Makers of cluster tools for 200 mm wafers need a vacuum wafer transfer robot for the middle of a round transfer chamber. A process station earns nothing while it is empty, so the robot has to bring a raw wafer and take away the finished one in a single visit, carrying two wafers at once. Each station holds its wafer from below on a central support 80 mm across. All that works in the chamber is in high vacuum and must not shed particles onto wafers.

The robot is lowered into the chamber, and its drive hangs through the floor. That floor is 25 mm thick, with a 286 mm bore, eighteen clearance holes for M5 on a 296 mm circle and one 4 mm dowel hole on the same circle. The robot seals on the floor's upper face. The drive must be open to service from below. After a stop or a power cut nothing may drift up or down, and two independent channels must cut motor power.

This is a premium product: cleanliness and uptime come before cost. The maker is a precision machine shop. At this volume casting or forging tools do not pay, and assembly is by hand.

| Target or limit | Value |
|---|---|
| Yearly volume | 300 |
| Wafer | 200 mm, SEMI M1 |
| Payload at each wafer place | 1 kg |
| Wafer centre in a station, from the chamber's axis | 900 mm |
| Chamber inside | 920 mm across, 160 mm high |
| Transfer plane above the floor | 115 mm, with 12 mm travel above and below |
| Turning speed | 100 deg/s |
| Lift speed | 35 mm/s |
| Out to a station, or back | 2 s |
| Repeatability | 0.1 mm |
| Depth below the floor's upper face | 600 mm |
| Supply | 24 V, 20 A |
| Mass | 50 kg |

## Design

**What the chamber asks for**

A parked wafer has to turn inside a radius of 460 mm and then reach 900 mm. The arm must therefore fold. The worst load on it is 1 kg at full reach. The worst load on the mounting is air: under a 305 mm seal it pushes the robot up into the chamber with π/4 × 305² × 0.1 N/mm² = 7.3 kN.

**Two wafers from two shafts**

Sliding blades would put linear guides beside the wafers, where they shed particles. Two independent folding arms need a third concentric drive. A motor housing takes 100 mm of height and this drive is already 525 mm deep, so a third would break the 600 mm limit.

I choose a double frog-leg. Two upper arms lie opposite each other, and four forearms carry two opposed blades. When the shafts turn together, the arm swings. When they turn against each other, one blade goes out and the other creeps about 70 mm back over the hub.

The elbows lie 341.5 mm from the axis and the forearms are 313.5 mm between pivots. The wafer centre is 311.5 mm out when parked, so the swing circle is 2 × (311.5 + 100) = 823 mm. With each upper arm turned 72 degrees the wafer centre is at 900 mm.

**The dead point near the parked pose**

A forearm plus half the wrist spacing is 342.5 mm, only 1 mm more than the elbow radius. That keeps the arm compact, but the linkage passes close to a dead point. There the wafer's acceleration is 4.3 m times the square of the upper arms' turning speed. At 200 deg/s between the shafts it would see 4.3 × 1.745² = 13 m/s², and it would slide. The controller therefore holds 100 deg/s within 20 degrees of the parked pose, which gives 3.3 m/s². The rubber pads need a friction of 0.34, and I count on about 0.8.

**Keeping the blades straight**

The two wrists of a blade must turn equally and oppositely. Gear teeth would do it, with backlash and wear over the wafers' path. Two crossed metal bands between 57.7 mm drums do it without either.

Each band is 4 × 0.1 mm. It bends one way on one drum and the other way on the next, at about 190,000 × 0.1 / 57.8 = 330 MPa each way, on top of 100 N / 0.4 mm² = 250 MPa of tension. I choose cobalt-nickel spring strip for that reversal; its fatigue life at the 580 MPa peak is still to be proved. One end is pinned, and a locked screw draws the other.

**Arm pieces**

Upper arms, forearms and wrist plates are milled from 6061. It is light, and billet has no casting pores to hold gas. The upper arms are 40 × 48 mm and pocketed from below. Their hubs are stacked with a 2 mm gap, so both beams and all elbows share one level. A forearm is 34 × 13 mm; about 4.7 N m at its elbow gives 8 MPa in the pocketed section.

The blades are 2.5 mm stainless 304 with a 90 mm fork gap, which clears the stations' 80 mm support by 5 mm a side.

Each elbow runs on two 12 × 24 × 6 bearings 26 mm apart, over a cup that catches what they shed. A wrist has room for only two 4 mm wide bearings side by side.

Stop blocks on the upper arms meet at about 76 degrees of turn each. They are for a hand or a creeping arm; a moving arm is braked by its motors.

**Turning without a rotary seal**

At 900 mm, 0.1 mm is 0.4 arc minutes, so a gearbox with one arc minute of play would already miss by 0.26 mm. Two frameless torque motors drive the shafts directly.

Shaft seals would age beside the vacuum. I put each rotor in vacuum and its stator in air, with a turned stainless sleeve between them. Its wall is 0.75 mm as built, and air loads it to 0.1 × 55.5 / 0.75 = 7 MPa. Even an endless tube this thin would buckle only at 0.13 N/mm², and this one is short. The rotor clears it by 0.5 mm. The price is a magnetic gap of 1.75 mm.

Swing: the parked arm has about 0.4 kg m², of which the payloads make 2 × 1 × 0.31² = 0.19. Reaching 100 deg/s in 0.25 s takes 0.4 × 7 = 2.8 N m, against 12 N m rated from the two motors.

Reach: about 2.4 kg moves out at 2 m/s², at up to 0.63 m per radian. Each motor gives 4.8 × 0.63 / 2 = 1.5 N m for that, and a little more for its upper arm. Each is rated 6 N m and peaks at 18.

At full reach the shafts carry about 23 N m of tilt: 9 from the payload and the rest, by estimate, from the arm. If one pair of 60 × 78 × 10 bearings took it all over its 18 mm spacing, each bearing would see 1.3 kN.

**Lifting against the air**

The whole motor module rises and falls under an edge-welded bellows, which seals it to the floor ring. Air pushes it up with π/4 × 85² × 0.1 = 570 N; about 28 kg weighs 275 N. The lift holds roughly 300 N upward in vacuum and nearly as much downward when vented.

A screw beside the module, 120 mm off the axis, would put 300 × 0.12 = 36 N m on the guides. I put a 16 × 5 ball screw on the axis, rising into a closed cup inside the hollow lower shaft, so it stays in air. Its motor gives 2π × 1.25 / 0.005 × 0.9 = 1,400 N. A ball screw runs back under load, so a 2 N m spring-applied brake holds it with about 2.5 kN.

**Frame, process and bought parts**

At 300 a year the frame, housings and flanges are mostly turned or milled from billet, the shafts and sleeves turned from stainless bar and tube, and the covers and card frames laser cut and formed from 5052. The wafer pads alone repay a small mould. Motors, bearings, encoders, rails, ball screw, brake, bellows and seals are bought.

**Wires and stopping**

No wire enters the arm. Encoder leads leave the vacuum through hermetic feedthroughs. The module's motor and encoder cables hang in slack loops and are clipped in two notches of the deck.

On a stop the motors brake the arm. Then one relay opens the motor rail, and another cuts the gate drivers and lets the windings be shorted. Either closes the lift brake. All encoders are absolute, so the pose is known at power-up without a move.

**Building and servicing it**

The lower motor comes first, then the inner shaft, centre plate, upper motor, outer shaft, lids and bellows. The lift drive goes onto the bare deck while every side is open. Boards, columns, floor ring, base and covers follow; then upper arms, wrists with their bands, and blades. The covers end 26 mm below the sealing face, so they come off with the robot in place.

**Check against the brief**

- Volume: the processes suit 300 a year, but machining and assembly hours must still be worked out. Cost: not costed.
- Wafer and station support: met; the pocket is 202 mm across.
- Payload: met in the blade, at about 50 MPa in its thin tines against 205 at yield; the wrist bearings are to be tested.
- Station distance: met, 900 mm at 144 of the 150 degrees between the shafts.
- Chamber: met, 823 mm across and 140 mm high with the lift on its upper buffer.
- Transfer plane: met unloaded, 97 to 132 mm; not shown at 1 kg. A 3 mm droop leaves 129 mm for the 127 asked, and the wrist bearings' tilt has yet to be added.
- Turning and lift speed: met on torque and force, with 2.8 of 12 N m and about 300 of 1,400 N.
- Out or back in 2 s: 20/100 + 124/200 = 0.8 s plus ramps; to be tested.
- Repeatability: to be tested.
- Floor: met; the drive is 285.3 mm across its cover screws, or 280 with the covers off, and each of the eighteen M5 takes about 410 N, only 29 MPa.
- Depth: met, 525 mm.
- Supply: not shown. Two arm motors at peak draw 9 A each and the logic up to 2 A, which is all of the 20 A, so the lift must not work at that moment. The controller needs a cap on the total current.
- Mass: met, 38 kg budgeted; an estimate from the drawn pieces comes nearer 44 kg, still inside.
- Service from below: met; the covers end 1 mm under the chamber's floor.
- Particles, leak rate, outgassing, drift and two-channel stop: to be tested.

Weak spots remain. At 1 kg the blade and forearms droop about 3 mm at full reach, though a 53 g wafer causes only about 0.16 mm. With bearing centres 4 mm apart, 1.6 N m puts about 400 N on each wrist bearing. Before release that load and the preload must be checked against the static rating; if it falls short, the wrists need wider bearings, and the upper arms must sit lower to make room for them. Forearm length must be held closely, because 1 mm too short locks the linkage. One input reads the motor rail and the gate drivers' supply together, so the processor must prove the rail by motor current before it frees the lift brake.

design.py (build123d, millimetres) builds the pieces and their assembly, and ends with product, the parts list, where each made piece names the folder of its shop programs. Its other words: bodies: what moves as one, the first standing still; joins: how the copies of a body hold; joints: a tree, each at 0 in the pose drawn; stops: copies that meet at the end of a range; loops: pins that close a linkage; couples: gears, screws, belts and cables; springs: their two ends; cables: drawn only; order: each copy with the way it comes from, and how far; show: about six seconds of the product at work; stands: false if it is held, hung or bolted down; mounted: what a wall, door or bench holds; part_of: the larger machine; carries: the load of its use; yearly: how many are made in a year; spec: the ratings, loads, sizes and flows of such a product; drives: what moves each axis; tools: tool points with their payload; unit: two parts of one bought reducer or screw. Part 1 of 4:

FILE: design.py
"""Dual frog-leg vacuum wafer robot: two coaxial direct drives on a ball-screw lift, and two opposed blades for 200 mm wafers."""
import functools
import math

from build123d import *


# ---------------------------------------------------------------- fasteners and fits
PITCH = {2.5: 0.45, 3: 0.5, 4: 0.7, 5: 0.8, 6: 1, 8: 1.25}
CLEARANCE = {2.5: 2.9, 3: 3.4, 4: 4.5, 5: 5.5, 6: 6.6}
COUNTERBORE = {3: 6.5, 4: 8, 5: 10, 6: 11}
CAP_HEAD = {2.5: (4.5, 2), 3: (5.5, 2.5), 4: (7, 3), 5: (8.5, 4), 6: (10, 5)}  # ISO 4762: head, key
BUTTON_HEAD = {2.5: (4.7, 1.35, 1.5), 3: (5.7, 1.65, 2), 4: (7.6, 2.2, 2.5)}  # ISO 7380: head, height, key
SUNK_HEAD = 2.24  # ISO 10642: head over thread diameter
PILOT_PLAY, WIDE_PILOT_PLAY = 0.04, 0.1  # comes off every spigot: the second where it is over 100 across, or must find its own place
LEAD_IN = 0.4
DOWEL_D, DOWEL_L, DOWEL_PRESS_D, DOWEL_SLIP_D, DOWEL_HOLE_L = 4, 12, 3.97, 4.03, 7
CLAMP_GAP, SHAFT_CLAMP_GAP = 0.3, 0.8  # pins and retainers stop this short, so that their screws clamp the rings of even the narrowest bearing pair

# ---------------------------------------------------------------- linkage, as parked
ELBOW_X, ELBOW_Y = 341, 18.5
WRIST_X, WRIST_Y = 29, 49
REACH_RANGE = 150  # inner shaft against outer shaft, each way
LIFT_STROKE, LIMIT_TRAVEL, OVERTRAVEL = 35, 1, 2  # past each end of the stroke a limit sensor trips, and then a buffer stops it
WAFER_D, WAFER_Y = 200, 262.5  # SEMI M1 wafer; its centre from the wrist pivots

# ---------------------------------------------------------------- upper arms (z from their top face)
ARM_W, ARM_H, ARM_DROP, ARM_EDGE = 40, 48, 17, 0.8
ELBOW_BLOCK_D, ELBOW_BLEND = 37, 12
UPPER_HUB_D, UPPER_HUB_H, UPPER_HUB_BLEND = 126, 20, 90
LOWER_HUB_D, LOWER_HUB_TOP, LOWER_HUB_BLEND = 152, 22, 15
NOSE_R, NOSE_ANGLE, NOSE_BLEND = 8, 30, 12
OUTER_NOSE_X, INNER_NOSE_X = 71.5, 79
FIXTURE_X, FIXTURE_PITCH, FIXTURE_DOWEL_D = 123, 29, 6.1  # for the bracket that holds the arm set while it is fitted
ARM_POCKETS = [(104, 180, 40), (184, 218, 18), (222, 314, 44)]  # from, to, depth
ARM_POCKET_W, ARM_POCKET_R = 33, 10
HUB_WALL, HUB_RIB, HUB_POCKET_DEPTH = 4, 6, 22
HUB_SEAT_Z, HUB_BORE = -34, 38.5  # the outer shaft's top face
CAP_D, CAP_PLAY, CAP_T, CAP_SPIGOT_D, CAP_SEAT_Z = 87, 0.4, 9, 60, -16
CAP_PCD, CAP_ANGLES, CAP_VENT_D, CAP_VENT_ANGLES = 71, (10, 90, 170, 230, 310), 2.2, (187, 353)
KEY_HOLE_D = 5.2  # lets a key reach the outer shaft's screws
OUTER_PCD, OUTER_ANGLES, INNER_PCD = 50, (30, 150, 210, 330), 17  # with the arm parked, these screws lie between the wrist plates
OUTER_SCREW_Z, CAP_SPIGOT_Z, CAP_NECK_D = -30, -17, 40  # the screws come right out of the shaft and stay captive under the cap
CAP_DOWEL_SEAT = 5  # two dowels under the vents clock the inner arm to the cap
STOP_X0, STOP_X1, STOP_T, STOP_Z, STOP_ANGLE, STOP_R = 180, 222, 10, -21, 14, 3
STOP_SCREW_X, STOP_SCREW_GRIP = (191, 211), 17
BUMPER_D, BUMPER_L, BUMPER_GROOVE_W, BUMPER_GROOVE_DEPTH = 3, 36, 2.5, 2.4

# ---------------------------------------------------------------- elbows
ELBOW_BEARING = (12, 24, 6)
ELBOW_LIP_D, ELBOW_LIP, ELBOW_SPACER_L = 20.5, 3, 20
ELBOW_COLLAR_D, ELBOW_PILOT_DEPTH, ELBOW_CAP_T = 15, 3, 3
ELBOW_COVER_W, ELBOW_COVER_T, ELBOW_COVER_SCREW_X = 30, 3, 10
ELBOW_FOOT = ELBOW_LIP + 2 * ELBOW_BEARING[2] + ELBOW_SPACER_L

# ---------------------------------------------------------------- forearms (z from their top face)
FOREARM_W, FOREARM_T, FOREARM_EDGE = 34, 13, 0.6
KNEE, KNEE_R = (115, 1.5), 100
FOREARM_END = (ELBOW_X - WRIST_X, WRIST_Y - ELBOW_Y)
CRANK = math.degrees(math.atan2(FOREARM_END[1] - KNEE[1], FOREARM_END[0] - KNEE[0]))
ELBOW_BOSS_H, VENT_D = 16.5, 1.5
DRUM_D, DRUM_TOP, DRUM_FOOT, DRUM_STEP, DRUM_NECK, DRUM_BLEND = 57.7, 4, 15.5, 31.5, 43, 3.5
FOREARM_POCKET_W, FOREARM_POCKET_DEPTH = 16, 9.5

# ---------------------------------------------------------------- wrists (z from their top face)
WRIST_W, WRIST_FRONT, WRIST_SKIN, WRIST_BEVEL = 118, 54, 3.5, 2.5
WRIST_BEARING = (20, 27, 4)
WRIST_LIP_D, WRIST_SEAT = 25, 5
WRIST_SHOULDER_D, WRIST_POST_D, WRIST_POST_FOOT = 22.4, 12, 11
WRIST_PIN_WEB, WRIST_PIN_FOOT = 12.7, 15
RETAINER_D, RETAINER_PLAY, RETAINER_PCD = 46, 0.2, 36.5
WRIST_FOOT = WRIST_SEAT + 2 * WRIST_BEARING[2]
BAND_T, BAND_W, BAND_GAP = 0.1, 4, 1
BAND_Z, BAND_RISE = -(DRUM_TOP + DRUM_FOOT) / 2, (BAND_W + BAND_GAP) / 2  # one band runs above the drum's middle and one below
ANCHOR_H, ANCHOR_T = 9, 1.5
ANCHOR_FROM, ANCHOR_SCREW_AT, ANCHOR_TO = 44, 53, 70  # degrees round the drum, from the forearm's centre line
ANCHOR_PIN_AT, ANCHOR_LAP_AT = 59, 62  # the pin takes the band's pull; the band is welded on beyond it
ANCHOR_PIN, ANCHOR_PRESS_D, ANCHOR_SLIP_D, ANCHOR_PIN_SEAT = (2, 6), 1.98, 2.03, 4
LEDGE_Y, EAR_X, EAR_T, EAR_Y = 21, 30.5, 3.5, 32.5  # from the drum's centre: x along the forearm, y to its front
BAND_R = (DRUM_D + BAND_T) / 2  # the tension screw lies on the band's own line
TONGUE_X, BAND_END, TENSIONER_X, TENSIONER_HEEL, TENSIONER_END = 9, 13.5, 15, 22, 26
TENSIONER_H, TENSIONER_GAP, TENSIONER_THREAD = 6, 0.8, 8
TENSION_NUT = (5.5, 1.5)  # ISO 4035 M3: across flats, height

# ---------------------------------------------------------------- blades (y from the wrist pivots)
BLADE_DROP, BLADE_T, BLADE_STEP = 5.5, 2.5, 1.2
BLADE_ROOT, BLADE_WAIST, BLADE_THROAT, BLADE_TIP = 33, 168, 201, 275.5
FORK_W, FORK_GAP, POCKET_PLAY = 112, 90, 1
BLADE_SCREW_Y, BLADE_SCREW_PITCH, BLADE_SCREW_SINK, LEVEL_SCREW_Y = 47.5, 32.5, 3.2, 39
BLADE_DOWEL, BLADE_PRESS_D, BLADE_SLIP_D, BLADE_DOWEL_SEAT = (3, 8), 2.97, 3.03, 3  # two in the wrist plate locate blade and clamp
CLAMP_W, CLAMP_T = 20, 6
PAD_D, PAD_T, PAD_VENT_D, PAD_Y = 7, 0.8, 1.3, 171
PAD_HOLE_D, PAD_PRESS, PAD_BARB = 3, 0.3, 0.5  # the barb lies in a countersink under the blade

# ---------------------------------------------------------------- floor ring
RING_D, RING_T, RING_BOSS_D, RING_BOSS_H, RING_DROP = 320, 18, 254, 6, 85
RING_EYE_PCD, RING_EYE_ANGLE, RING_EYE_SINK_D = 292, 80, 8  # three threads for lifting eyes
RING_NECK_D, RING_NECK_L, CHAMBER_FLOOR = 286, 22, 25  # the neck centres the robot in the bore of a floor up to this thick
RING_MOUNT_PCD, RING_MOUNT_COUNT = 296, 18  # M5 from under the floor, and one dowel
CHAMBER_SEAL, CHAMBER_CORD, CHAMBER_GROOVE_W, CHAMBER_GROOVE_DEPTH = 305, 3.5, 4.3, 2.7  # outside the screws, 23 % squeeze
RING_SCREW_PCD, RING_SCREW_ANGLES = 266, (-78, -35, 35, 78)
RING_PILOT, RING_DISH_D, RING_DISH, SHAFT_HOLE_D = 2, 252, 10, 64

# ---------------------------------------------------------------- motor module (z from the plane where the housings meet)
HOUSING_AF, HOUSING_H = 200, 100
NOTCH_FLAT, NOTCH_Z, TIE_PCD = 90, 50, 191
STATOR_D, STATOR_BORE, STATOR_STACK, STATOR_Z, STATOR_SLOTS = 178, 111.6, 17.4, 17, 27
STATOR_YOKE_D, STATOR_PCD, TOOTH_W, TOOTH_TIP, SLOT_MOUTH = 161, 170, 7, 1.5, 4
COIL_INNER_R, COIL_OUTER_R, COIL_INNER_W, COIL_OUTER_W, COIL_END = 57.6, 79.7, 12.8, 18, 6
COIL_ROOM_D, COIL_ROOM_Z = 163, 42
ROTOR_D, ROTOR_BORE, ROTOR_L, ROTOR_Z, ROTOR_POLES, ROTOR_PCD, MAGNET_T, SHEATH_T = 108.6, 82.5, 17.4, 17, 26, 88.6, 5.9, 0.25
SLEEVE_D, SLEEVE_WALL, SLEEVE_FLANGE_D, SLEEVE_Z, SLEEVE_FLANGE_Z, SLEEVE_FLOOR, SLEEVE_PCD = 111.2, 0.8, 128, 3, 10, 6.5, 89
CLAMP_RING_D, CLAMP_RING_T, CLAMP_RING_PLAY = 98, 3, 0.1
CENTRE_PLATE_T, CENTRE_PLATE_BORE, SLEEVE_END_GAP = 14, 100, 0.1  # the housings meet before the thin sleeves are loaded
SHAFT_BEARING, BEARING_Z, BEARING_SPACER_L = (60, 78, 10), 46, 8
BEARING_TOP = BEARING_Z + 2 * SHAFT_BEARING[2] + BEARING_SPACER_L
INNER_SHOULDER_D, OUTER_SHOULDER_D = 65.5, 73
CAVITY_D, CAVITY_Z, WELL_D, WELL_OUTER_D, WELL_Z = 168, 78, 96, 167, 51
ROTOR_FLANGE_D, ROTOR_FLANGE_Z, ROTOR_SEAT_L, ROTOR_SHAFT_BORE, JOINT_PCD = 96, 12, 8, 44, 52
HUB_SHELF_D, HUB_SHELF_Z, DISC_Z, HUB_TOP, HUB_HOLE_D, HUB_PILOT_D, HUB_PILOT = 96, 80, 84, 90, 40, 62, 2
DISC_D, DISC_BORE, DISC_T = 124, 84, 1.5
HEAD_ANGLE, HEAD_R, HEAD_W, HEAD_PITCH, HEAD_TOP, PEDESTAL_W = -45, 70, 28, 18, 93, 32
OUTER_SHAFT_D, OUTER_SHAFT_BORE, OUTER_FLANGE_T, OUTER_FLANGE_PCD, SHAFT_END_L = 60, 52, 5, 73, 22
INNER_SHAFT_D, INNER_SHAFT_BORE, INNER_FLANGE_D, INNER_FLANGE_T, INNER_PILOT = 36, 25, 62, 8, 3
STEADY_BEARING, STEADY_SHOULDER_D, STEADY_FLOAT = (30, 42, 7), 33.6, 0.5  # its outer ring slides, as the lower pair locates the inner shaft
LID_D, LID_T, LID_PCD, LID_SPIGOT, LID_DISH_D, BOTTOM_T = 198, 12, 186, 4, 158, 10
CORD, GROOVE_W, GROOVE_DEPTH = 2.5, 3.2, 1.9  # static face seals, 24 % squeeze
SLEEVE_FOOT_SEAL, SLEEVE_FLANGE_SEAL, BELLOWS_SEAL, FEEDTHROUGH_SEAL = SLEEVE_D - 2 * GROOVE_W, SLEEVE_FLANGE_D - 2 * GROOVE_W, 96, 18
CUP_D, CUP_FLANGE_D, CUP_FLANGE_T, CUP_PCD, CUP_L, CUP_BORE, CUP_END = 35, 76, 14, 64, 93, 22, 3
FEEDTHROUGH_ANGLE, FEEDTHROUGH_Z, FEEDTHROUGH_D, MOTOR_SOCKET_ANGLE, MOTOR_SOCKET_Z, MOTOR_SOCKET_D = -90, 72, 16, -60, 13, 10
SOCKET_PITCH, SOCKET_FLANGE_T, SOCKET_H, FLAG_Z, FLAG_PITCH = 34, 4, 22, 62, 12
BELLOWS_FLANGE_D, BELLOWS_FLANGE_T, BELLOWS_PCD, BELLOWS_BORE, BELLOWS_D, BELLOWS_L, BELLOWS_FOLDS, BELLOWS_PILOT = 112, 10, 84, 70, 100, 73, 12, 2

# ---------------------------------------------------------------- frame and guides
FRAME_D, FOOT_H, FOOT_W, FOOT_L, FOOT_Y, BASE_T = 280, 10, 20, 200, 88, 8
BAY_H, DECK_T, DECK_DISH_D, DECK_DISH, WINDOW_D, WINDOW_PCD, FRONT_WINDOW_Y = 156, 16, 190, 8, 56, 200, -78
CABLE_NOTCH_ANGLE, CABLE_NOTCH_FLOOR, CABLE_NOTCH_W, CABLE_NOTCH_R = 52, 118, 36, 6  # to each side of the connector panel
MOTOR_CABLE_D, ENCODER_CABLE_D = 7, 4.5  # 4 x 1 + 2 x 0.25 mm2, and three screened pairs; a clip pinches one of each
INLET_LEAD_D, FEEDER_D, LOGIC_CABLE_D = 4.5, 6, 5.5  # single cores of 4 mm2; 6 x 0.5 and 8 x 0.25 mm2
SIGNAL_CABLE_D, PANEL_CABLE_D, BRAKE_CABLE_D, SENSOR_CABLE_D = 5, 4.5, 4, 3  # up to 16 x 0.08, 8 x 0.14, 2 x 0.34 and 3 x 0.14 mm2
CLIP_D, CLIP_W, CLIP_T, CLIP_SCREW_X, CLIP_END = 11, 10, 1.2, 14, 19
TOP_FLANGE_T, TOP_FLANGE_BORE = 14, 190
CARRIAGE_W, CARRIAGE_T, CARRIAGE_SCREW_Y, CARRIAGE_SCREW_Z = 52, 8, 21, (58, 78)
RAIL_W, RAIL_H, RAIL_L, RAIL_PITCH, GUIDE_H = 15, 10, 240, 40, 16
BLOCK_W, BLOCK_L, BLOCK_GAP, BLOCK_HOLES, BLOCK_Z = 32, 42, 4, (25, 20), 68
COLUMN_W, COLUMN_T, COLUMN_GROOVE, COLUMN_SEAT, COLUMN_SCREW_Y = 76, 12, 2, 2, 28
COLUMN_PLAY = 0.5  # lets each column follow its rail before it is screwed down
TRUSS_SPINE, TRUSS_BAR, TRUSS_BAYS, TRUSS_END, TRUSS_R = 11, 6, 4, 20, 3.5
BUFFER_D, BUFFER_H = 12, 10
COVER_T, COVER_SEAM, COVER_EDGE, PANEL_ARC = 1, 0.2, 4, 60
UPPER_COVER_SCREWS, LOWER_COVER_SCREWS = (-65, -25, 25, 65), (-65, -20, 20, 65)
VENT_W, VENT_L, VENT_STEP, VENT_COUNT, VENT_DROP = 4, 36, 5, 19, 44

# ---------------------------------------------------------------- lift drive
SCREW_D, SCREW_LEAD, SCREW_L = 16, 5, 110
NUT_D, NUT_L, NUT_FLANGE_D, NUT_FLANGE_T, NUT_FLATS, NUT_PCD, NUT_GAP = 28, 50, 48, 10, 40, 38, 16
THRUST_BEARING, THRUST_LIP_D, THRUST_RETAINER_D, THRUST_RETAINER_T, THRUST_PCD = (12, 28, 8), 23.5, 50, 4, 40
LIFT_HOUSING_D, LIFT_HOUSING_L, LIFT_SPIGOT_D, LIFT_SPIGOT_H, LIFT_PCD, LIFT_MOUTH_D, LIFT_MOUTH = 96, 52, 60, 10, 84, 74, 2
LIFT_STATOR_D, LIFT_STATOR_BORE, LIFT_STACK, LIFT_COIL, LIFT_RIM, LIFT_ROTOR_BORE, LIFT_AIR_GAP = 70, 51, 18, 5, 2, 40, 0.6
LIFT_STACK_Z, LIFT_LEAD_Z, LIFT_LEAD_D, LIFT_LEAD_SLOT = -33, -44, 10, 7.5  # from the deck's underside
LIFT_HUB_L, HUB_RECESS_D, HUB_RECESS, BRAKE_SHAFT_D, ENCODER_SHAFT_D = 30, 30, 4, 10, 8
LOCK_NUT, LOCK_NUT_L = (18, 10.8), 14.4  # ISO 10511 M12 x 1: across flats, height of the hexagon; with its collar
HUB_FLAT, HUB_PLAY, SCREW_SOCKET = 5, 0.02, (4, 6)  # the flat from the axis; the socket in the screw's end: across flats, depth
BRAKE_KEY = (3, 10, 1.4)  # DIN 6885: width, length, depth in the hub
BRAKE_PLATE_T, BRAKE_D, BRAKE_L, BRAKE_PCD, BRAKE_HUB_D, BRAKE_HUB_L, BRAKE_DISC = 8, 76, 32, 66, 18, 14, 5.5
ENCODER_STANDOFF, ENCODER_PLATE_T, ENCODER_D, ENCODER_H, ENCODER_PITCH = 7, 5, 38, 16, 46
SENSOR_Y, SENSOR_PITCH, SENSOR_BRACKET_W, FLAG_H, FLAG_REACH, HOME_AT = 126, 19, 40, 12, 19, 2
SENSOR_STEPS = (-FLAG_H / 2 - LIMIT_TRAVEL, FLAG_H / 2 + HOME_AT, FLAG_H / 2 + LIFT_STROKE + LIMIT_TRAVEL)

# ---------------------------------------------------------------- controller
SHEET_T, BEND_R, FLANGE_W, FLANGE_HOLE = 2, 2, 20, 12
CARD_X, CARD_W, CARD_SCREW_Y, BASE_SCREW_Y, DRIVER_HOLE_D, PERFORATION, PERFORATION_PITCH = 75, 108, 35, 18, 8, 7, 13
PANEL_X, PANEL_W, PANEL_SOCKET_X, PANEL_SOCKET_Z = 120, 138, 20, (50, 80)
BOARD_W, BOARD_H, BOARD_T, BOARD_R, BOARD_HOLES, BOARD_Z, STANDOFF_L = 104, 68, 1.6, 2, (94, 58), (41, 115), 8
FAN_W, FAN_H, FAN_PITCH, GRILLE_D, GRILLE_PITCH = 60, 25, 50, 8.5, 11
DSUB_PITCH, DSUB_CUT, DSUB_SHELL, DSUB_HOLE_D = 25, (20.5, 11.4), (16.9, 8.4), 3.2  # IEC 60807 shell size E, mounted from behind
JACK_POST = (5, 4, 6)  # across flats, height, stud
CLINCH_NUTS = {3: (4.2, 6.3, 1.5), 4: (5.4, 7.9, 2)}  # hole, body, height
# Every header is shrouded, polarised and latched, and each kind of cable has a plug of its own, so that none fits turned round or in another's place.
PLUG_SERIES = {5.7: (7, 12.5, 24, 23), 4.2: (5.4, 9.6, 20, 9), 3: (6.6, 7.4, 17.6, 5), 2.5: (7.5, 6, 10, 3)}  # pitch: length with two pins, width, mated height, A a pin
HEADER_PIN_D, PEG_D, PEG_X, PEG_Y = 1.8, 3, 5.2, 3  # holes for a header of 5.7 pitch
PLUGS = {  # pitch, pins
    "Inlet plug": (5.7, 4), "Motor plug": (5.7, 6), "Power plug": (4.2, 6), "Logic plug": (4.2, 8), "Brake plug": (3, 2), "Host plug": (3, 4), "Encoder plug": (3, 6),
    "Interlock plug": (3, 8), "Pendant plug": (3, 10), "Sensor plug": (3, 12), "Signal plug": (3, 14), "Processor plug": (3, 16), "Small plug": (2.5, 2),
}
SOCKETS = {  # on each board: reference, plug, x, y
    "Amplifier board": [("J1", "Power plug", 32, -24), ("J2", "Motor plug", 29, 24), ("J3", "Encoder plug", -28, 27), ("J4", "Signal plug", -28, -27)],
    "Power board": [("J1", "Inlet plug", 30, -24), ("J2", "Power plug", 32, 24), ("J3", "Power plug", 8, 24), ("J4", "Power plug", -16, 24), ("J5", "Logic plug", -30, -26)],
    "Processor board": [("J1", "Signal plug", -28, 27), ("J2", "Signal plug", 0, 27), ("J3", "Signal plug", 28, 27), ("J4", "Processor plug", -27, -27)],
    "Interface board": [("J1", "Logic plug", 0, -26), ("J2", "Processor plug", 27, -27), ("J3", "Host plug", -37, -27), ("J4", "Pendant plug", -20.5, -27),
                        ("J5", "Interlock plug", -28, 27), ("J6", "Sensor plug", 28, 27), ("J7", "Brake plug", -38, 10), ("J8", "Small plug", 0, 27)],
}

# ---------------------------------------------------------------- heights, with the lift at the bottom
BASE_TOP = FOOT_H + BASE_T
DECK_Z = BASE_TOP + BAY_H
DECK_TOP = DECK_Z + DECK_T
SHOULDER_Z = DECK_Z + LIFT_SPIGOT_H  # where the ball screw sits on its bearings
CUP_Z = SHOULDER_Z + NUT_GAP + NUT_FLANGE_T
MODULE_Z = CUP_Z + CUP_FLANGE_T + BOTTOM_T + HOUSING_H
BELLOWS_Z = MODULE_Z + HOUSING_H + LID_T - BELLOWS_PILOT + BELLOWS_FLANGE_T
RING_Z = BELLOWS_Z + BELLOWS_L + BELLOWS_FLANGE_T - BELLOWS_PILOT - RING_DISH
TOP_FLANGE_Z = RING_Z - RING_NECK_L + RING_PILOT - TOP_FLANGE_T
TOP = RING_Z + RING_T + RING_DROP
OUTER_SHAFT_TOP = TOP - ARM_DROP + HUB_SEAT_Z - MODULE_Z
INNER_SHAFT_TOP = TOP - ARM_DROP + CAP_SEAT_Z - MODULE_Z
STEADY_Z = OUTER_SHAFT_TOP - STEADY_FLOAT - STEADY_BEARING[2]
CARRIAGE_DOWN = MODULE_Z - DECK_TOP - BUFFER_H - OVERTRAVEL
CARRIAGE_UP = TOP_FLANGE_Z - MODULE_Z - BUFFER_H - OVERTRAVEL - LIFT_STROKE
COLUMN_L = TOP_FLANGE_Z - DECK_TOP + 2 * COLUMN_SEAT
RAIL_X = HOUSING_AF / 2 + CARRIAGE_T + GUIDE_H
COLUMN_X = RAIL_X - COLUMN_GROOVE
RAIL_Z = MODULE_Z + LIFT_STROKE / 2
BRAKE_Z = DECK_Z - LIFT_HOUSING_L - BRAKE_PLATE_T
ENCODER_Z = BRAKE_Z - BRAKE_L - ENCODER_STANDOFF - ENCODER_PLATE_T
LIFT_HUB_Z = SHOULDER_Z - 2 * THRUST_BEARING[2] - LIFT_HUB_L
LOCK_NUT_Z = LIFT_HUB_Z + HUB_RECESS
COVER_JOINT = DECK_Z + DECK_T / 2
COVER_TOP = RING_Z - CHAMBER_FLOOR - 1  # the covers and their screws lie under the chamber's floor, and come off with the robot in place


# ================================================================ features that many pieces share
UP = (Align.CENTER, Align.CENTER, Align.MIN)
DOWN = (Align.CENTER, Align.CENTER, Align.MAX)
CENTRE = [(0, 0)]


def polar(r, angle):
    return r * math.cos(math.radians(angle)), r * math.sin(math.radians(angle))


def circle_of(d, count, start=0):
    return [polar(d / 2, start + 360 * k / count) for k in range(count)]


def grid(xs, ys):
    return [(x, y) for x in xs for y in ys]


def both(v):
    return -v, v


def above(z, points):
    """Places on a face that looks up."""
    return [Pos(x, y, z) for x, y in points]


def below(z, points):
    """Places on a face that looks down."""
    return [Pos(x, y, z) * Rot(180, 0, 0) for x, y in points]


def beside(angle, distance, points):
    """Places (across, z) on an upright face that looks toward the angle."""
    return [Rot(0, 0, angle) * Pos(distance, across, z) * Rot(0, 90, 0) for across, z in points]


def within(outer, inner):
    return [a * b for a in outer for b in inner]


def sunk(places, depth):
    return [place * Pos(0, 0, -depth) for place in places]


def bore(places, d, depth, lead_in=0):
    with Locations(*places):
        Cylinder(d / 2, depth, align=DOWN, mode=Mode.SUBTRACT)
        if lead_in:
            Cone(d / 2, d / 2 + lead_in, lead_in, align=DOWN, mode=Mode.SUBTRACT)


def drill_point(places, d):
    with Locations(*places):
        Cone(0, d / 2, 0.3 * d, align=DOWN, mode=Mode.SUBTRACT)


def tap(places, m, depth, through=False):
    """A thread at its major diameter; a blind one has the tap drill's run-out behind it."""
    bore(places, m, depth)
    if not through:
        bore(places, round(m - PITCH[m], 2), depth + 1.6 * PITCH[m])


def counterbore(places, m, depth, sink):
    bore(places, CLEARANCE[m], depth)
    bore(places, COUNTERBORE[m], sink)


def countersink(places, m, depth):
    bore(places, CLEARANCE[m], depth, lead_in=(SUNK_HEAD * m - CLEARANCE[m]) / 2)


def half_section(start, outside, inside=(), edge=LEAD_IN):
    """Half of a turned piece. outside and inside list (diameter, up to z) from start upward; outer corners are chamfered."""
    def side(steps):
        levels = [start, *(z for _, z in steps)]
        return [Vector(d / 2, z) for (d, _), low, high in zip(steps, levels, levels[1:]) for z in (low, high)]

    corners, points = side(outside) + side(inside or [(0, outside[-1][1])])[::-1], []
    for a, b, c in zip(corners[-1:] + corners, corners, corners[1:] + corners[:1]):
        if edge and b.X > 0 and (b - a).cross(c - b).Z > 0 and min((b - a).length, (c - b).length) > 2.4 * edge:
            points += [b + (a - b).normalized() * edge, b + (c - b).normalized() * edge]
        else:
            points.append(b)
    with BuildSketch(Plane.XZ) as section:
        Polygon(*points, align=None)
    return section.sketch


def at_level(sketch, z):
    return Pos(0, 0, z) * sketch


def spacer(inside, outside, length, stock=0):
    """stock: what each face carries before it is ground."""
    with BuildPart() as tube:
        revolve(half_section(-stock, [(outside, length + stock)], [(inside, length + stock)], edge=0.2 + stock), Axis.Z)
    return tube.part


# ================================================================ the arm
ELBOWS = grid([ELBOW_X], both(ELBOW_Y))
OUTER_SCREWS, OUTER_DOWEL = [polar(OUTER_PCD / 2, angle) for angle in OUTER_ANGLES], [polar(OUTER_PCD / 2, 0)]
INNER_SCREWS, INNER_DOWELS = circle_of(INNER_PCD, 2, 90), circle_of(INNER_PCD, 2)
CAP_SCREWS, CAP_DOWELS = ([polar(CAP_PCD / 2, angle) for angle in angles] for angles in (CAP_ANGLES, CAP_VENT_ANGLES))
COVER_SCREWS = grid(both(ELBOW_COVER_SCREW_X), [0])
STOP_SCREWS = [place for side in (1, -1) for place in beside(90 * side, ARM_W / 2, [(-side * x, STOP_Z) for x in STOP_SCREW_X])]
PIVOTS = grid(both(WRIST_X), [0])
RETAINER_SCREWS = circle_of(RETAINER_PCD, 3)
BLADE_SCREWS = [((k - 1.5) * BLADE_SCREW_PITCH, BLADE_SCREW_Y) for k in range(4)]
BLADE_DOWELS = grid(both(BLADE_SCREW_PITCH), [BLADE_SCREW_Y])
LEVEL_SCREWS = [((k - 1) * BLADE_SCREW_PITCH, LEVEL_SCREW_Y) for k in range(3)]
PADS = [(0, PAD_Y), *grid(both((FORK_W + FORK_GAP) / 4), [BLADE_TIP])]
DRUM = Pos(*FOREARM_END) * Rot(0, 0, 180 + CRANK)  # on a left forearm: x runs back along it, y to its rear side
ANCHOR_SCREW = beside(ANCHOR_SCREW_AT, DRUM_D / 2, [(0, BAND_Z)])


def arm_plan(nose_x=None, hub_d=None, hub_blend=None):
    """An upper arm from above: the beam and elbow block, starting at a hub or at a nose that clears the other arm."""
    with BuildSketch() as plan:
        if hub_d:
            Circle(hub_d / 2)
            Rectangle(ELBOW_X, ARM_W, align=(Align.MIN, Align.CENTER))
            fillet([v for v in plan.vertices() if v.X < hub_d / 2 and abs(abs(v.Y) - ARM_W / 2) < 0.01], hub_blend)
        else:
            tip = nose_x + NOSE_R - NOSE_R / math.sin(math.radians(NOSE_ANGLE))
            full = tip + ARM_W / 2 / math.tan(math.radians(NOSE_ANGLE))
            Polygon((tip, 0), (full, -ARM_W / 2), (ELBOW_X, -ARM_W / 2), (ELBOW_X, ARM_W / 2), (full, ARM_W / 2), align=None)
            fillet(plan.vertices().group_by(Axis.X)[1], NOSE_BLEND)
            fillet(plan.vertices().group_by(Axis.X)[0], NOSE_R)
        with Locations((ELBOW_X, 0)):
            SlotCenterToCenter(2 * ELBOW_Y, ELBOW_BLOCK_D, rotation=90)
        fillet([v for v in plan.vertices() if v.X > STOP_X1 and abs(abs(v.Y) - ARM_W / 2) < 0.01], ELBOW_BLEND)
    return plan.sketch


def cover_plan(play=0):
    with BuildSketch() as plan:
        SlotCenterToCenter(2 * ELBOW_Y, ELBOW_COVER_W + play, rotation=90)
    return plan.sketch


def beam_features():
    """What both upper arms have: pockets, elbow bores, fixture holes and the stop blocks' threads."""
    for start, end, depth in ARM_POCKETS:
        with BuildSketch(Plane.XY.offset(-ARM_H)) as pocket:
            with Locations(((start + end) / 2, 0)):
                RectangleRounded(end - start, ARM_POCKET_W, ARM_POCKET_R)
        extrude(pocket.sketch, depth, mode=Mode.SUBTRACT)
    extrude(Pos(ELBOW_X, 0, -ARM_H) * cover_plan(0.4), ELBOW_COVER_T + CLAMP_GAP, mode=Mode.SUBTRACT)
    floor = ELBOW_COVER_T + CLAMP_GAP - ARM_H
    bore(below(floor, ELBOWS), ELBOW_BEARING[1], -floor - ELBOW_LIP, LEAD_IN)
    bore(above(0, ELBOWS), ELBOW_LIP_D, ELBOW_LIP)
    tap(within([Pos(ELBOW_X, 0)], below(floor, COVER_SCREWS)), 3, 8)
    skin = ARM_H - ARM_POCKETS[0][2]
    tap(above(0, [(FIXTURE_X, 0)]), 5, skin, through=True)
    bore(above(0, [(FIXTURE_X + step, 0) for step in both(FIXTURE_PITCH)]), FIXTURE_DOWEL_D, skin)
    drill_point(above(-skin, [(FIXTURE_X - FIXTURE_PITCH, 0)]), FIXTURE_DOWEL_D)
    tap(STOP_SCREWS, 4, 9.5)


def make_outer_upper_arm():
    with BuildPart() as arm:
        extrude(at_level(arm_plan(hub_d=LOWER_HUB_D, hub_blend=LOWER_HUB_BLEND), -ARM_H), ARM_H - LOWER_HUB_TOP)
        extrude(arm_plan(nose_x=OUTER_NOSE_X), -LOWER_HUB_TOP)
        chamfer(arm.edges().group_by(Axis.Z)[-1], ARM_EDGE)
        beam_features()
        bore(below(-ARM_H, CENTRE), OUTER_SHAFT_D, ARM_H + HUB_SEAT_Z, LEAD_IN)
        bore(above(-LOWER_HUB_TOP, CENTRE), HUB_BORE, ARM_H)
        counterbore(above(-LOWER_HUB_TOP, OUTER_SCREWS), 4, ARM_H, -LOWER_HUB_TOP - OUTER_SCREW_Z)
        bore(below(HUB_SEAT_Z, OUTER_DOWEL), DOWEL_SLIP_D, -HUB_SEAT_Z - LOWER_HUB_TOP)
        with BuildSketch(Plane.XY.offset(-ARM_H)):  # three pockets between the beam's root and two ribs
            Circle(LOWER_HUB_D / 2 - HUB_WALL)
            Circle(OUTER_SHAFT_D / 2 + HUB_RIB, mode=Mode.SUBTRACT)
            Rectangle(LOWER_HUB_D, ARM_W, align=(Align.MIN, Align.CENTER), mode=Mode.SUBTRACT)
            for angle in both(125):
                Rectangle(LOWER_HUB_D, HUB_RIB, rotation=angle, align=(Align.MIN, Align.CENTER), mode=Mode.SUBTRACT)
            fillet(vertices(), ARM_POCKET_R)
        extrude(amount=HUB_POCKET_DEPTH, mode=Mode.SUBTRACT)
    return arm.part


def make_inner_upper_arm():
    with BuildPart() as arm:
        extrude(arm_plan(hub_d=UPPER_HUB_D, hub_blend=UPPER_HUB_BLEND), -UPPER_HUB_H)
        chamfer(arm.edges().group_by(Axis.Z)[-1], ARM_EDGE)
        extrude(at_level(arm_plan(nose_x=INNER_NOSE_X), -ARM_H), ARM_H - UPPER_HUB_H)
        beam_features()
        bore(above(0, CENTRE), CAP_D + CAP_PLAY, CAP_T, LEAD_IN)
        bore(above(-CAP_T, CENTRE), CAP_SPIGOT_D, UPPER_HUB_H, LEAD_IN)
        tap(within([Rot(0, 0, 180)], above(-CAP_T, CAP_SCREWS)), 5, UPPER_HUB_H - CAP_T, through=True)
        bore(within([Rot(0, 0, 180)], above(-CAP_T, CAP_DOWELS)), DOWEL_PRESS_D, UPPER_HUB_H - CAP_T)
    return arm.part


def make_hub_cap():
    with BuildPart() as cap:
        revolve(half_section(-UPPER_HUB_H, [(CAP_NECK_D, CAP_SPIGOT_Z), (CAP_SPIGOT_D - PILOT_PLAY, -CAP_T), (CAP_D, 0)], [(STEADY_BEARING[0], CAP_SEAT_Z), (KEY_HOLE_D, 0)]), Axis.Z)
        counterbore(above(0, CAP_SCREWS), 5, CAP_T, 5.2)
        counterbore(above(0, INNER_SCREWS), 4, UPPER_HUB_H, 4.2)
        bore(above(0, OUTER_SCREWS), KEY_HOLE_D, UPPER_HUB_H)
        bore(above(0, CAP_DOWELS), CAP_VENT_D, CAP_T)
        bore(below(-CAP_T, CAP_DOWELS), DOWEL_SLIP_D, CAP_DOWEL_SEAT + 1)
        bore(below(CAP_SEAT_Z, INNER_DOWELS), DOWEL_SLIP_D, DOWEL_HOLE_L)
    return cap.part


STOP_FACE = Rot(0, 0, STOP_ANGLE) * Pos((STOP_X0 + STOP_X1) / 2 / math.cos(math.radians(STOP_ANGLE)), 0)


def make_stop_block():
    """Its face lies on a radius, so that two blocks meet flat at the end of the reach."""
    slope = math.tan(math.radians(STOP_ANGLE))
    with BuildPart() as block:
        with BuildSketch() as plan:
            Polygon((STOP_X0, ARM_W / 2), (STOP_X1, ARM_W / 2), (STOP_X1, STOP_X1 * slope), (STOP_X0, STOP_X0 * slope), align=None)
            fillet(plan.vertices().sort_by(Axis.Y)[-2:], STOP_R)
        extrude(amount=STOP_T / 2, both=True)
        with Locations(STOP_FACE):
            Box(STOP_X1, 2 * BUMPER_GROOVE_DEPTH, BUMPER_GROOVE_W, mode=Mode.SUBTRACT)
        mouth = STOP_X1 * slope
        counterbore(beside(90, mouth, [(-x, 0) for x in STOP_SCREW_X]), 4, mouth, mouth - ARM_W / 2 - STOP_SCREW_GRIP)
    return block.part


def make_bumper():
    with BuildPart() as cord:
        Cylinder(BUMPER_D / 2, BUMPER_L)
    return cord.part


def make_elbow_pin():
    top = ARM_DROP - ELBOW_BOSS_H + ELBOW_PILOT_DEPTH
    with BuildPart() as pin:
        revolve(half_section(CLAMP_GAP - ELBOW_FOOT, [(ELBOW_BEARING[0], -ELBOW_LIP), (ELBOW_COLLAR_D - PILOT_PLAY, top)], [(CLEARANCE[5], top)], edge=0.3), Axis.Z)
    return pin.part


def make_elbow_cap():
    return spacer(CLEARANCE[5], ELBOW_COLLAR_D, ELBOW_CAP_T)


def make_elbow_inner_spacer(stock=0):
    """Ground together with its outer spacer, to one length within 0.003, so that the bearings keep their matched preload."""
    return spacer(ELBOW_BEARING[0] + 0.1, ELBOW_COLLAR_D, ELBOW_SPACER_L, stock)


def make_elbow_outer_spacer(stock=0):
    return spacer(ELBOW_LIP_D, ELBOW_BEARING[1] - 0.1, ELBOW_SPACER_L, stock)


def make_elbow_cover():
    """Its two cups clamp the outer rings and catch what the bearings shed."""
    cups, top = grid([0], both(ELBOW_Y)), ARM_H - ELBOW_FOOT
    with BuildPart() as cover:
        extrude(cover_plan(), ELBOW_COVER_T)
        with Locations(*cups):
            Cylinder(ELBOW_BEARING[1] / 2 - 0.15, top, align=UP)
        bore(above(top, cups), ELBOW_LIP_D, top - ELBOW_COVER_T)
        countersink(below(0, COVER_SCREWS), 3, ELBOW_COVER_T)
    return cover.part


def forearm_strip(width, start, end):
    """A strip along the forearm's cranked centre line, with round ends at start (from the elbow) and end (from the wrist)."""
    first, last = Vector(*KNEE).normalized() * start, Vector(*FOREARM_END) - Vector(*polar(end, CRANK))
    with BuildSketch() as strip:
        with BuildLine() as middle:
            FilletPolyline(first, KNEE, last, radius=KNEE_R)
        make_face(middle.wire().offset_2d(width / 2).edges())
    return strip.sketch


def forearm_body(rise):
    """Bent as a left forearm. Its own band is pinned this far above the drum's middle, and the other band's screw lies as far below."""
    recess = WRIST_FOOT - CLAMP_GAP
    with BuildPart() as arm:
        with BuildSketch(Plane.XY.offset(-DRUM_FOOT)) as plan:
            add(forearm_strip(FOREARM_W, 0, 0))
            with Locations(DRUM):
                Circle(DRUM_D / 2)
                Polygon((0, 0), (0, -LEDGE_Y), (EAR_X, -LEDGE_Y), (EAR_X, -EAR_Y), (EAR_X + EAR_T, -EAR_Y), (EAR_X + EAR_T, 0), align=None)  # the tensioner's ledge and ear
            corners = [(v, (DRUM.inverse() * Pos(v)).position) for v in plan.vertices()]
            fillet([v for v, at in corners if 0 < at.X < DRUM_NECK and abs(at.Y) < LEDGE_Y + 0.01], DRUM_BLEND)
        extrude(amount=DRUM_FOOT - DRUM_TOP)
        with BuildSketch(Plane.XY.offset(-DRUM_TOP)):  # the drum lies under the wrist plate
            add(forearm_strip(FOREARM_W, 0, 0))
            with Locations(DRUM * Pos(DRUM_STEP, 0)):
                Rectangle(DRUM_D, DRUM_D, align=(Align.MAX, Align.CENTER), mode=Mode.SUBTRACT)
        extrude(amount=DRUM_TOP)
        chamfer(arm.edges().group_by(Axis.Z)[-1], FOREARM_EDGE)
        with Locations(DRUM * Pos(DRUM_NECK, 0, -FOREARM_T)):
            Box(ELBOW_X, 2 * DRUM_D, DRUM_FOOT, align=(Align.MIN, Align.CENTER, Align.MAX), mode=Mode.SUBTRACT)
        with Locations((0, 0, -FOREARM_T)):
            Cylinder(FOREARM_W / 2, ELBOW_BOSS_H - FOREARM_T, align=DOWN)
        extrude(at_level(forearm_strip(FOREARM_POCKET_W, FOREARM_W, DRUM_NECK + FOREARM_W / 2), -FOREARM_T), FOREARM_POCKET_DEPTH, dir=(0, 0, 1), mode=Mode.SUBTRACT)
        bore(below(-ELBOW_BOSS_H, CENTRE), ELBOW_COLLAR_D, ELBOW_PILOT_DEPTH, LEAD_IN)
        tap(below(ELBOW_PILOT_DEPTH - ELBOW_BOSS_H, CENTRE), 5, 9.7)
        bore(above(0, CENTRE), VENT_D, FOREARM_T)
        bore(below(-DRUM_FOOT, [FOREARM_END]), RETAINER_D + RETAINER_PLAY, DRUM_FOOT - recess)
        bore(below(-recess, [FOREARM_END]), WRIST_BEARING[1], recess - WRIST_SEAT, LEAD_IN)
        bore(above(0, [FOREARM_END]), WRIST_LIP_D, WRIST_SEAT)
        tap(within([DRUM], below(-recess, RETAINER_SCREWS)), 2.5, recess, through=True)
        tap(within([DRUM], ANCHOR_SCREW), 2.5, 5.5)
        bore(within([DRUM], beside(ANCHOR_PIN_AT, DRUM_D / 2, [(0, BAND_Z + rise)])), ANCHOR_PRESS_D, ANCHOR_PIN_SEAT + 0.5)
        bore(within([DRUM], beside(0, EAR_X + EAR_T, [(-BAND_R, BAND_Z - rise)])), CLEARANCE[3], EAR_T + 1)
    return arm.part


def make_left_forearm():
    return forearm_body(BAND_RISE)


def make_right_forearm():
    body = forearm_body(-BAND_RISE)
    with BuildPart() as arm:
        add(mirror(body, Plane.XZ, mode=Mode.PRIVATE))
    return arm.part


def make_wrist_plate():
    corner, post = WRIST_W / 2 - WRIST_X, WRIST_POST_FOOT - CLAMP_GAP
    with BuildPart() as plate:
        with BuildSketch() as plan:
            with Locations((0, -corner)):
                Rectangle(WRIST_W, WRIST_FRONT + corner, align=(Align.CENTER, Align.MIN))
            fillet(plan.vertices().group_by(Axis.Y)[0], corner)
        extrude(amount=-WRIST_SKIN)
        with Locations((0, WRIST_FRONT)):  # the blade's seat
            Box(WRIST_W, WRIST_FRONT - BLADE_ROOT, BLADE_DROP, align=(Align.CENTER, Align.MAX, Align.MAX))
        chamfer(plate.edges().filter_by(Axis.X).group_by(Axis.Y)[-1].sort_by(Axis.Z)[-1], WRIST_BEVEL)
        with Locations(*PIVOTS):
            Cylinder(WRIST_SHOULDER_D / 2, WRIST_SEAT, align=DOWN)
            Cylinder((WRIST_POST_D - PILOT_PLAY) / 2, post, align=DOWN)
        chamfer(plate.edges().group_by(Axis.Z)[0], LEAD_IN)
        tap(below(-post, PIVOTS), 4, 7)
        bore(above(0, PIVOTS), VENT_D, post)
        counterbore(above(0, BLADE_SCREWS), 3, BLADE_DROP, BLADE_SCREW_SINK)
        tap(above(0, LEVEL_SCREWS), 4, BLADE_DROP, through=True)
        bore(below(-BLADE_DROP, BLADE_DOWELS), BLADE_PRESS_D, BLADE_DOWEL_SEAT + 0.7)
    return plate.part


def make_wrist_pin():
    top = -WRIST_SEAT - 2 * CLAMP_GAP
    with BuildPart() as pin:
        revolve(half_section(-WRIST_PIN_FOOT, [(WRIST_SHOULDER_D, -WRIST_FOOT), (WRIST_BEARING[0], top)],
                             [(COUNTERBORE[4] + 1, -WRIST_PIN_WEB), (CLEARANCE[4], -WRIST_POST_FOOT), (WRIST_POST_D, top)], edge=0.3), Axis.Z)
    return pin.part


def make_wrist_retainer():
    thick = DRUM_FOOT - WRIST_FOOT
    with BuildPart() as ring:
        revolve(half_section(0, [(RETAINER_D, thick)], [(WRIST_LIP_D, thick)], edge=0.2), Axis.Z)
        countersink(below(0, RETAINER_SCREWS), 2.5, thick)
    return ring.part


def drum_arc(thickness, start, end):
    """A strip that lies on a drum, between two angles."""
    with BuildSketch() as strip:
        Circle(DRUM_D / 2 + thickness)
        Circle(DRUM_D / 2, mode=Mode.SUBTRACT)
        Polygon((0, 0), *(polar(DRUM_D, start + (end - start) * k / 4) for k in range(5)), align=None, mode=Mode.INTERSECT)
    return strip.sketch


def make_band_anchor():
    """Its heel rests on the drum, and its toe on the band, which is lap-welded under it."""
    with BuildPart() as anchor:
        extrude(drum_arc(ANCHOR_T, ANCHOR_FROM, ANCHOR_TO), ANCHOR_H / 2, both=True)
        bore(beside(ANCHOR_SCREW_AT, DRUM_D, CENTRE), CLEARANCE[2.5], DRUM_D)
        bore(beside(ANCHOR_PIN_AT, DRUM_D, [(0, BAND_RISE)]), ANCHOR_SLIP_D, DRUM_D)
    return anchor.part


def make_band_tensioner():
    """The band is lap-welded on its tongue. A screw through the ear draws it 1 each way along the forearm's ledge, and a nut locks that screw to the ear."""
    with BuildPart() as block:
        with BuildSketch():
            Polygon((TONGUE_X, -DRUM_D / 2), (TENSIONER_X, -DRUM_D / 2), (TENSIONER_X, -EAR_Y), (TENSIONER_END, -EAR_Y),
                    (TENSIONER_END, -LEDGE_Y), (TENSIONER_HEEL, -LEDGE_Y), (TONGUE_X, 2 - DRUM_D / 2), align=None)
            Circle(DRUM_D / 2 + TENSIONER_GAP, mode=Mode.SUBTRACT)
        extrude(amount=TENSIONER_H / 2, both=True)
        tap(beside(0, TENSIONER_END, [(-BAND_R, 0)]), 3, TENSIONER_THREAD)
    return block.part


def band_wrap(start, way, tail=0):
    """What of a band belongs to one drum: from an angle round to where it crosses to the other drum; way is 1 behind the drum and -1 in front."""
    crossing = 180 - CRANK
    with BuildPart() as band:
        with BuildSketch():
            with BuildLine():
                arc = CenterArc((0, 0), BAND_R, start, crossing - way * math.degrees(math.acos(BAND_R / WRIST_X)) - start)
                Line(arc @ 1, polar(WRIST_X, crossing))
                if tail:
                    PolarLine(arc @ 0, tail, 0)
            trace(line_width=BAND_T)
        extrude(amount=BAND_W / 2, both=True)
    return band.part


def make_band_rear_wrap():
    """A band is one strip: from under its anchor round the rear of one drum, and round the front of the other to its tensioner."""
    # The strip is drawn as two wraps that meet between the drums, as each turns with its own drum
    return band_wrap(ANCHOR_LAP_AT, 1)

def make_band_front_wrap():
    return band_wrap(270, -1, BAND_END)


def blade_plan():
    tine = (FORK_W - FORK_GAP) / 2
    shoulder = (WRIST_W - FORK_W) / 2
    with BuildSketch() as plan:
        Polygon((0, BLADE_ROOT), (WRIST_W / 2, BLADE_ROOT), (WRIST_W / 2, BLADE_WAIST), (FORK_W / 2, BLADE_WAIST + shoulder * 1.5), (FORK_W / 2, BLADE_TIP), (0, BLADE_TIP), align=None)
        mirror(about=Plane.YZ)
        with Locations((0, BLADE_THROAT + FORK_GAP)):
            SlotOverall(2 * FORK_GAP, FORK_GAP, rotation=90, mode=Mode.SUBTRACT)
        with Locations(*PADS[1:]):
            Circle(tine / 2)
    return plan.sketch


def make_blade():
    with BuildPart() as blade:
        extrude(blade_plan(), -BLADE_T, dir=(0, 0, 1))
        bore(above(0, [(0, WAFER_Y)]), WAFER_D + 2 * POCKET_PLAY, BLADE_STEP)
        bore(above(0, BLADE_SCREWS), CLEARANCE[3], BLADE_T)
        bore(above(0, BLADE_DOWELS), BLADE_SLIP_D, BLADE_T)
        bore(below(-BLADE_T, PADS), PAD_HOLE_D, BLADE_T, lead_in=PAD_BARB)
    return blade.part


def make_blade_clamp():
    with BuildPart() as bar:
        with BuildSketch():
            with Locations((0, BLADE_ROOT + CLAMP_W / 2)):
                RectangleRounded(WRIST_W, CLAMP_W, 1)
        extrude(amount=-CLAMP_T)
        tap(above(0, BLADE_SCREWS), 3, CLAMP_T, through=True)
        bore(above(0, BLADE_DOWELS), BLADE_SLIP_D, CLAMP_T)
    return bar.part


def make_wafer_pad():
    """Only its friction holds the wafer: about 0.8, against the 0.2 that 2 m/s2 ask for."""
    foot, stem, vent = BLADE_STEP - BLADE_T, (PAD_HOLE_D + PAD_PRESS) / 2, PAD_VENT_D / 2
    with BuildPart() as pad:
        with BuildSketch(Plane.XZ):
            Polygon((vent, foot), (PAD_HOLE_D / 2 + PAD_BARB, foot), (stem, foot + PAD_BARB - PAD_PRESS / 2), (stem, 0), (PAD_D / 2, 0), (PAD_D / 2, PAD_T), (vent, PAD_T), align=None)
        revolve(axis=Axis.Z)
    return pad.part

# ================================================================ the motor module
LID_SCREWS = [polar(LID_PCD / 2, quarter + angle) for quarter in range(0, 360, 90) for angle in both(15)]
TIE_CLEAR, TIE_TAPPED = circle_of(TIE_PCD, 2, 45), circle_of(TIE_PCD, 2, 135)  # they meet when one housing is inverted
TIE_DOWEL, TIE_DOWEL_SLIP = [polar(TIE_PCD / 2, 75)], [polar(TIE_PCD / 2, 105)]
STATOR_SCREWS, ROTOR_SCREWS, SLEEVE_SCREWS = circle_of(STATOR_PCD, 6, 30), circle_of(ROTOR_PCD, 6, 30), circle_of(SLEEVE_PCD, 6)
CLAMP_RING_SCREWS = circle_of(SLEEVE_PCD, 6, 30)
JOINT_SCREWS, OUTER_FLANGE_SCREWS = circle_of(JOINT_PCD, 6), circle_of(OUTER_FLANGE_PCD, 6, 30)
JOINT_DOWEL, OUTER_FLANGE_DOWEL = [polar(JOINT_PCD / 2, 90)], [polar(OUTER_FLANGE_PCD / 2, 0)]  # they clock each encoder to its arm
ROTOR_SHAFT_END = CAVITY_Z - SHAFT_CLAMP_GAP
CLAMP_RING_Z = BEARING_Z - SLEEVE_FLOOR - SHAFT_CLAMP_GAP - CLAMP_RING_T
BELLOWS_SCREWS, CUP_SCREWS, NUT_SCREWS = circle_of(BELLOWS_PCD, 6, 30), circle_of(CUP_PCD, 4), circle_of(NUT_PCD, 4, 45)
HEAD = Rot(0, 0, HEAD_ANGLE) * Pos(HEAD_R, 0)
HEAD_SCREWS = grid([0], both(HEAD_PITCH / 2))
FEEDTHROUGH = beside(FEEDTHROUGH_ANGLE, HOUSING_AF / 2, [(0, FEEDTHROUGH_Z)])
MOTOR_SOCKET = beside(MOTOR_SOCKET_ANGLE, HOUSING_AF / 2, [(0, MOTOR_SOCKET_Z)])
SOCKET_SCREWS = grid([0], both(SOCKET_PITCH / 2))
FLAG_SCREWS = [(across, FLAG_Z) for across in (FLAG_PITCH * 0.9, FLAG_PITCH * 1.7)]
CARRIAGE_SCREWS = grid(both(CARRIAGE_SCREW_Y), CARRIAGE_SCREW_Z)


def well_plan():
    """The ring-shaped well round the bearing boss; it leaves a pedestal for the encoder head."""
    with BuildSketch() as plan:
        Circle(WELL_OUTER_D / 2)
        Circle(WELL_D / 2, mode=Mode.SUBTRACT)
        with Locations(HEAD):
            Rectangle(HEAD_R, PEDESTAL_W, mode=Mode.SUBTRACT)
        fillet(plan.vertices().filter_by(lambda v: abs(abs((HEAD.inverse() * Pos(v)).position.Y) - PEDESTAL_W / 2) < 0.01), 10)
    return plan.sketch


def make_motor_housing():
    """The stator lies in air at the lower end; bearings and encoder lie in vacuum above it."""
    rooms = [(STATOR_D, STATOR_Z + STATOR_STACK), (COIL_ROOM_D, COIL_ROOM_Z), (SLEEVE_D, BEARING_Z), (SHAFT_BEARING[1], BEARING_TOP),
             (OUTER_SHOULDER_D, CAVITY_Z), (CAVITY_D, HOUSING_H - GROOVE_DEPTH), (CAVITY_D + 2 * GROOVE_W, HOUSING_H)]
    with BuildPart() as housing:
        with BuildSketch():
            RegularPolygon(HOUSING_AF / 2, 12, major_radius=False, rotation=15)
        extrude(amount=HOUSING_H)
        revolve(half_section(0, [(2 * HOUSING_AF, HOUSING_H)], rooms), Axis.Z, mode=Mode.INTERSECT)
        with Locations((0, 0, NOTCH_Z)):
            with PolarLocations(NOTCH_FLAT, 4, 45):
                Box(HOUSING_AF, HOUSING_AF, HOUSING_H, align=(Align.MIN, Align.CENTER, Align.MIN), mode=Mode.SUBTRACT)
        extrude(at_level(well_plan(), WELL_Z), CAVITY_Z - WELL_Z, dir=(0, 0, 1), mode=Mode.SUBTRACT)
        tap(above(HOUSING_H, LID_SCREWS), 5, 12)
        bore(below(0, TIE_CLEAR), CLEARANCE[5], NOTCH_Z)
        tap(below(0, TIE_TAPPED), 5, 12)
        bore(below(0, TIE_DOWEL), DOWEL_PRESS_D, DOWEL_HOLE_L)
        bore(below(0, TIE_DOWEL_SLIP), DOWEL_SLIP_D, DOWEL_HOLE_L)
        tap(below(STATOR_Z + STATOR_STACK, STATOR_SCREWS), 3, 9)
        tap(below(BEARING_Z, SLEEVE_SCREWS + CLAMP_RING_SCREWS), 3, 8)
        tap(within([HEAD], above(CAVITY_Z, HEAD_SCREWS)), 3, 8)
        bore(FEEDTHROUGH, FEEDTHROUGH_D, (HOUSING_AF - CAVITY_D) / 2 + 2)
        bore(MOTOR_SOCKET, MOTOR_SOCKET_D, (HOUSING_AF - STATOR_D) / 2 + 2)
        tap(within(FEEDTHROUGH + MOTOR_SOCKET, above(0, SOCKET_SCREWS)), 3, 7)
        tap(beside(90, HOUSING_AF / 2, FLAG_SCREWS), 3, 7.5)
        for angle in (0, 180):
            tap(beside(angle, HOUSING_AF / 2, CARRIAGE_SCREWS), 4, 9.5)
    return housing.part
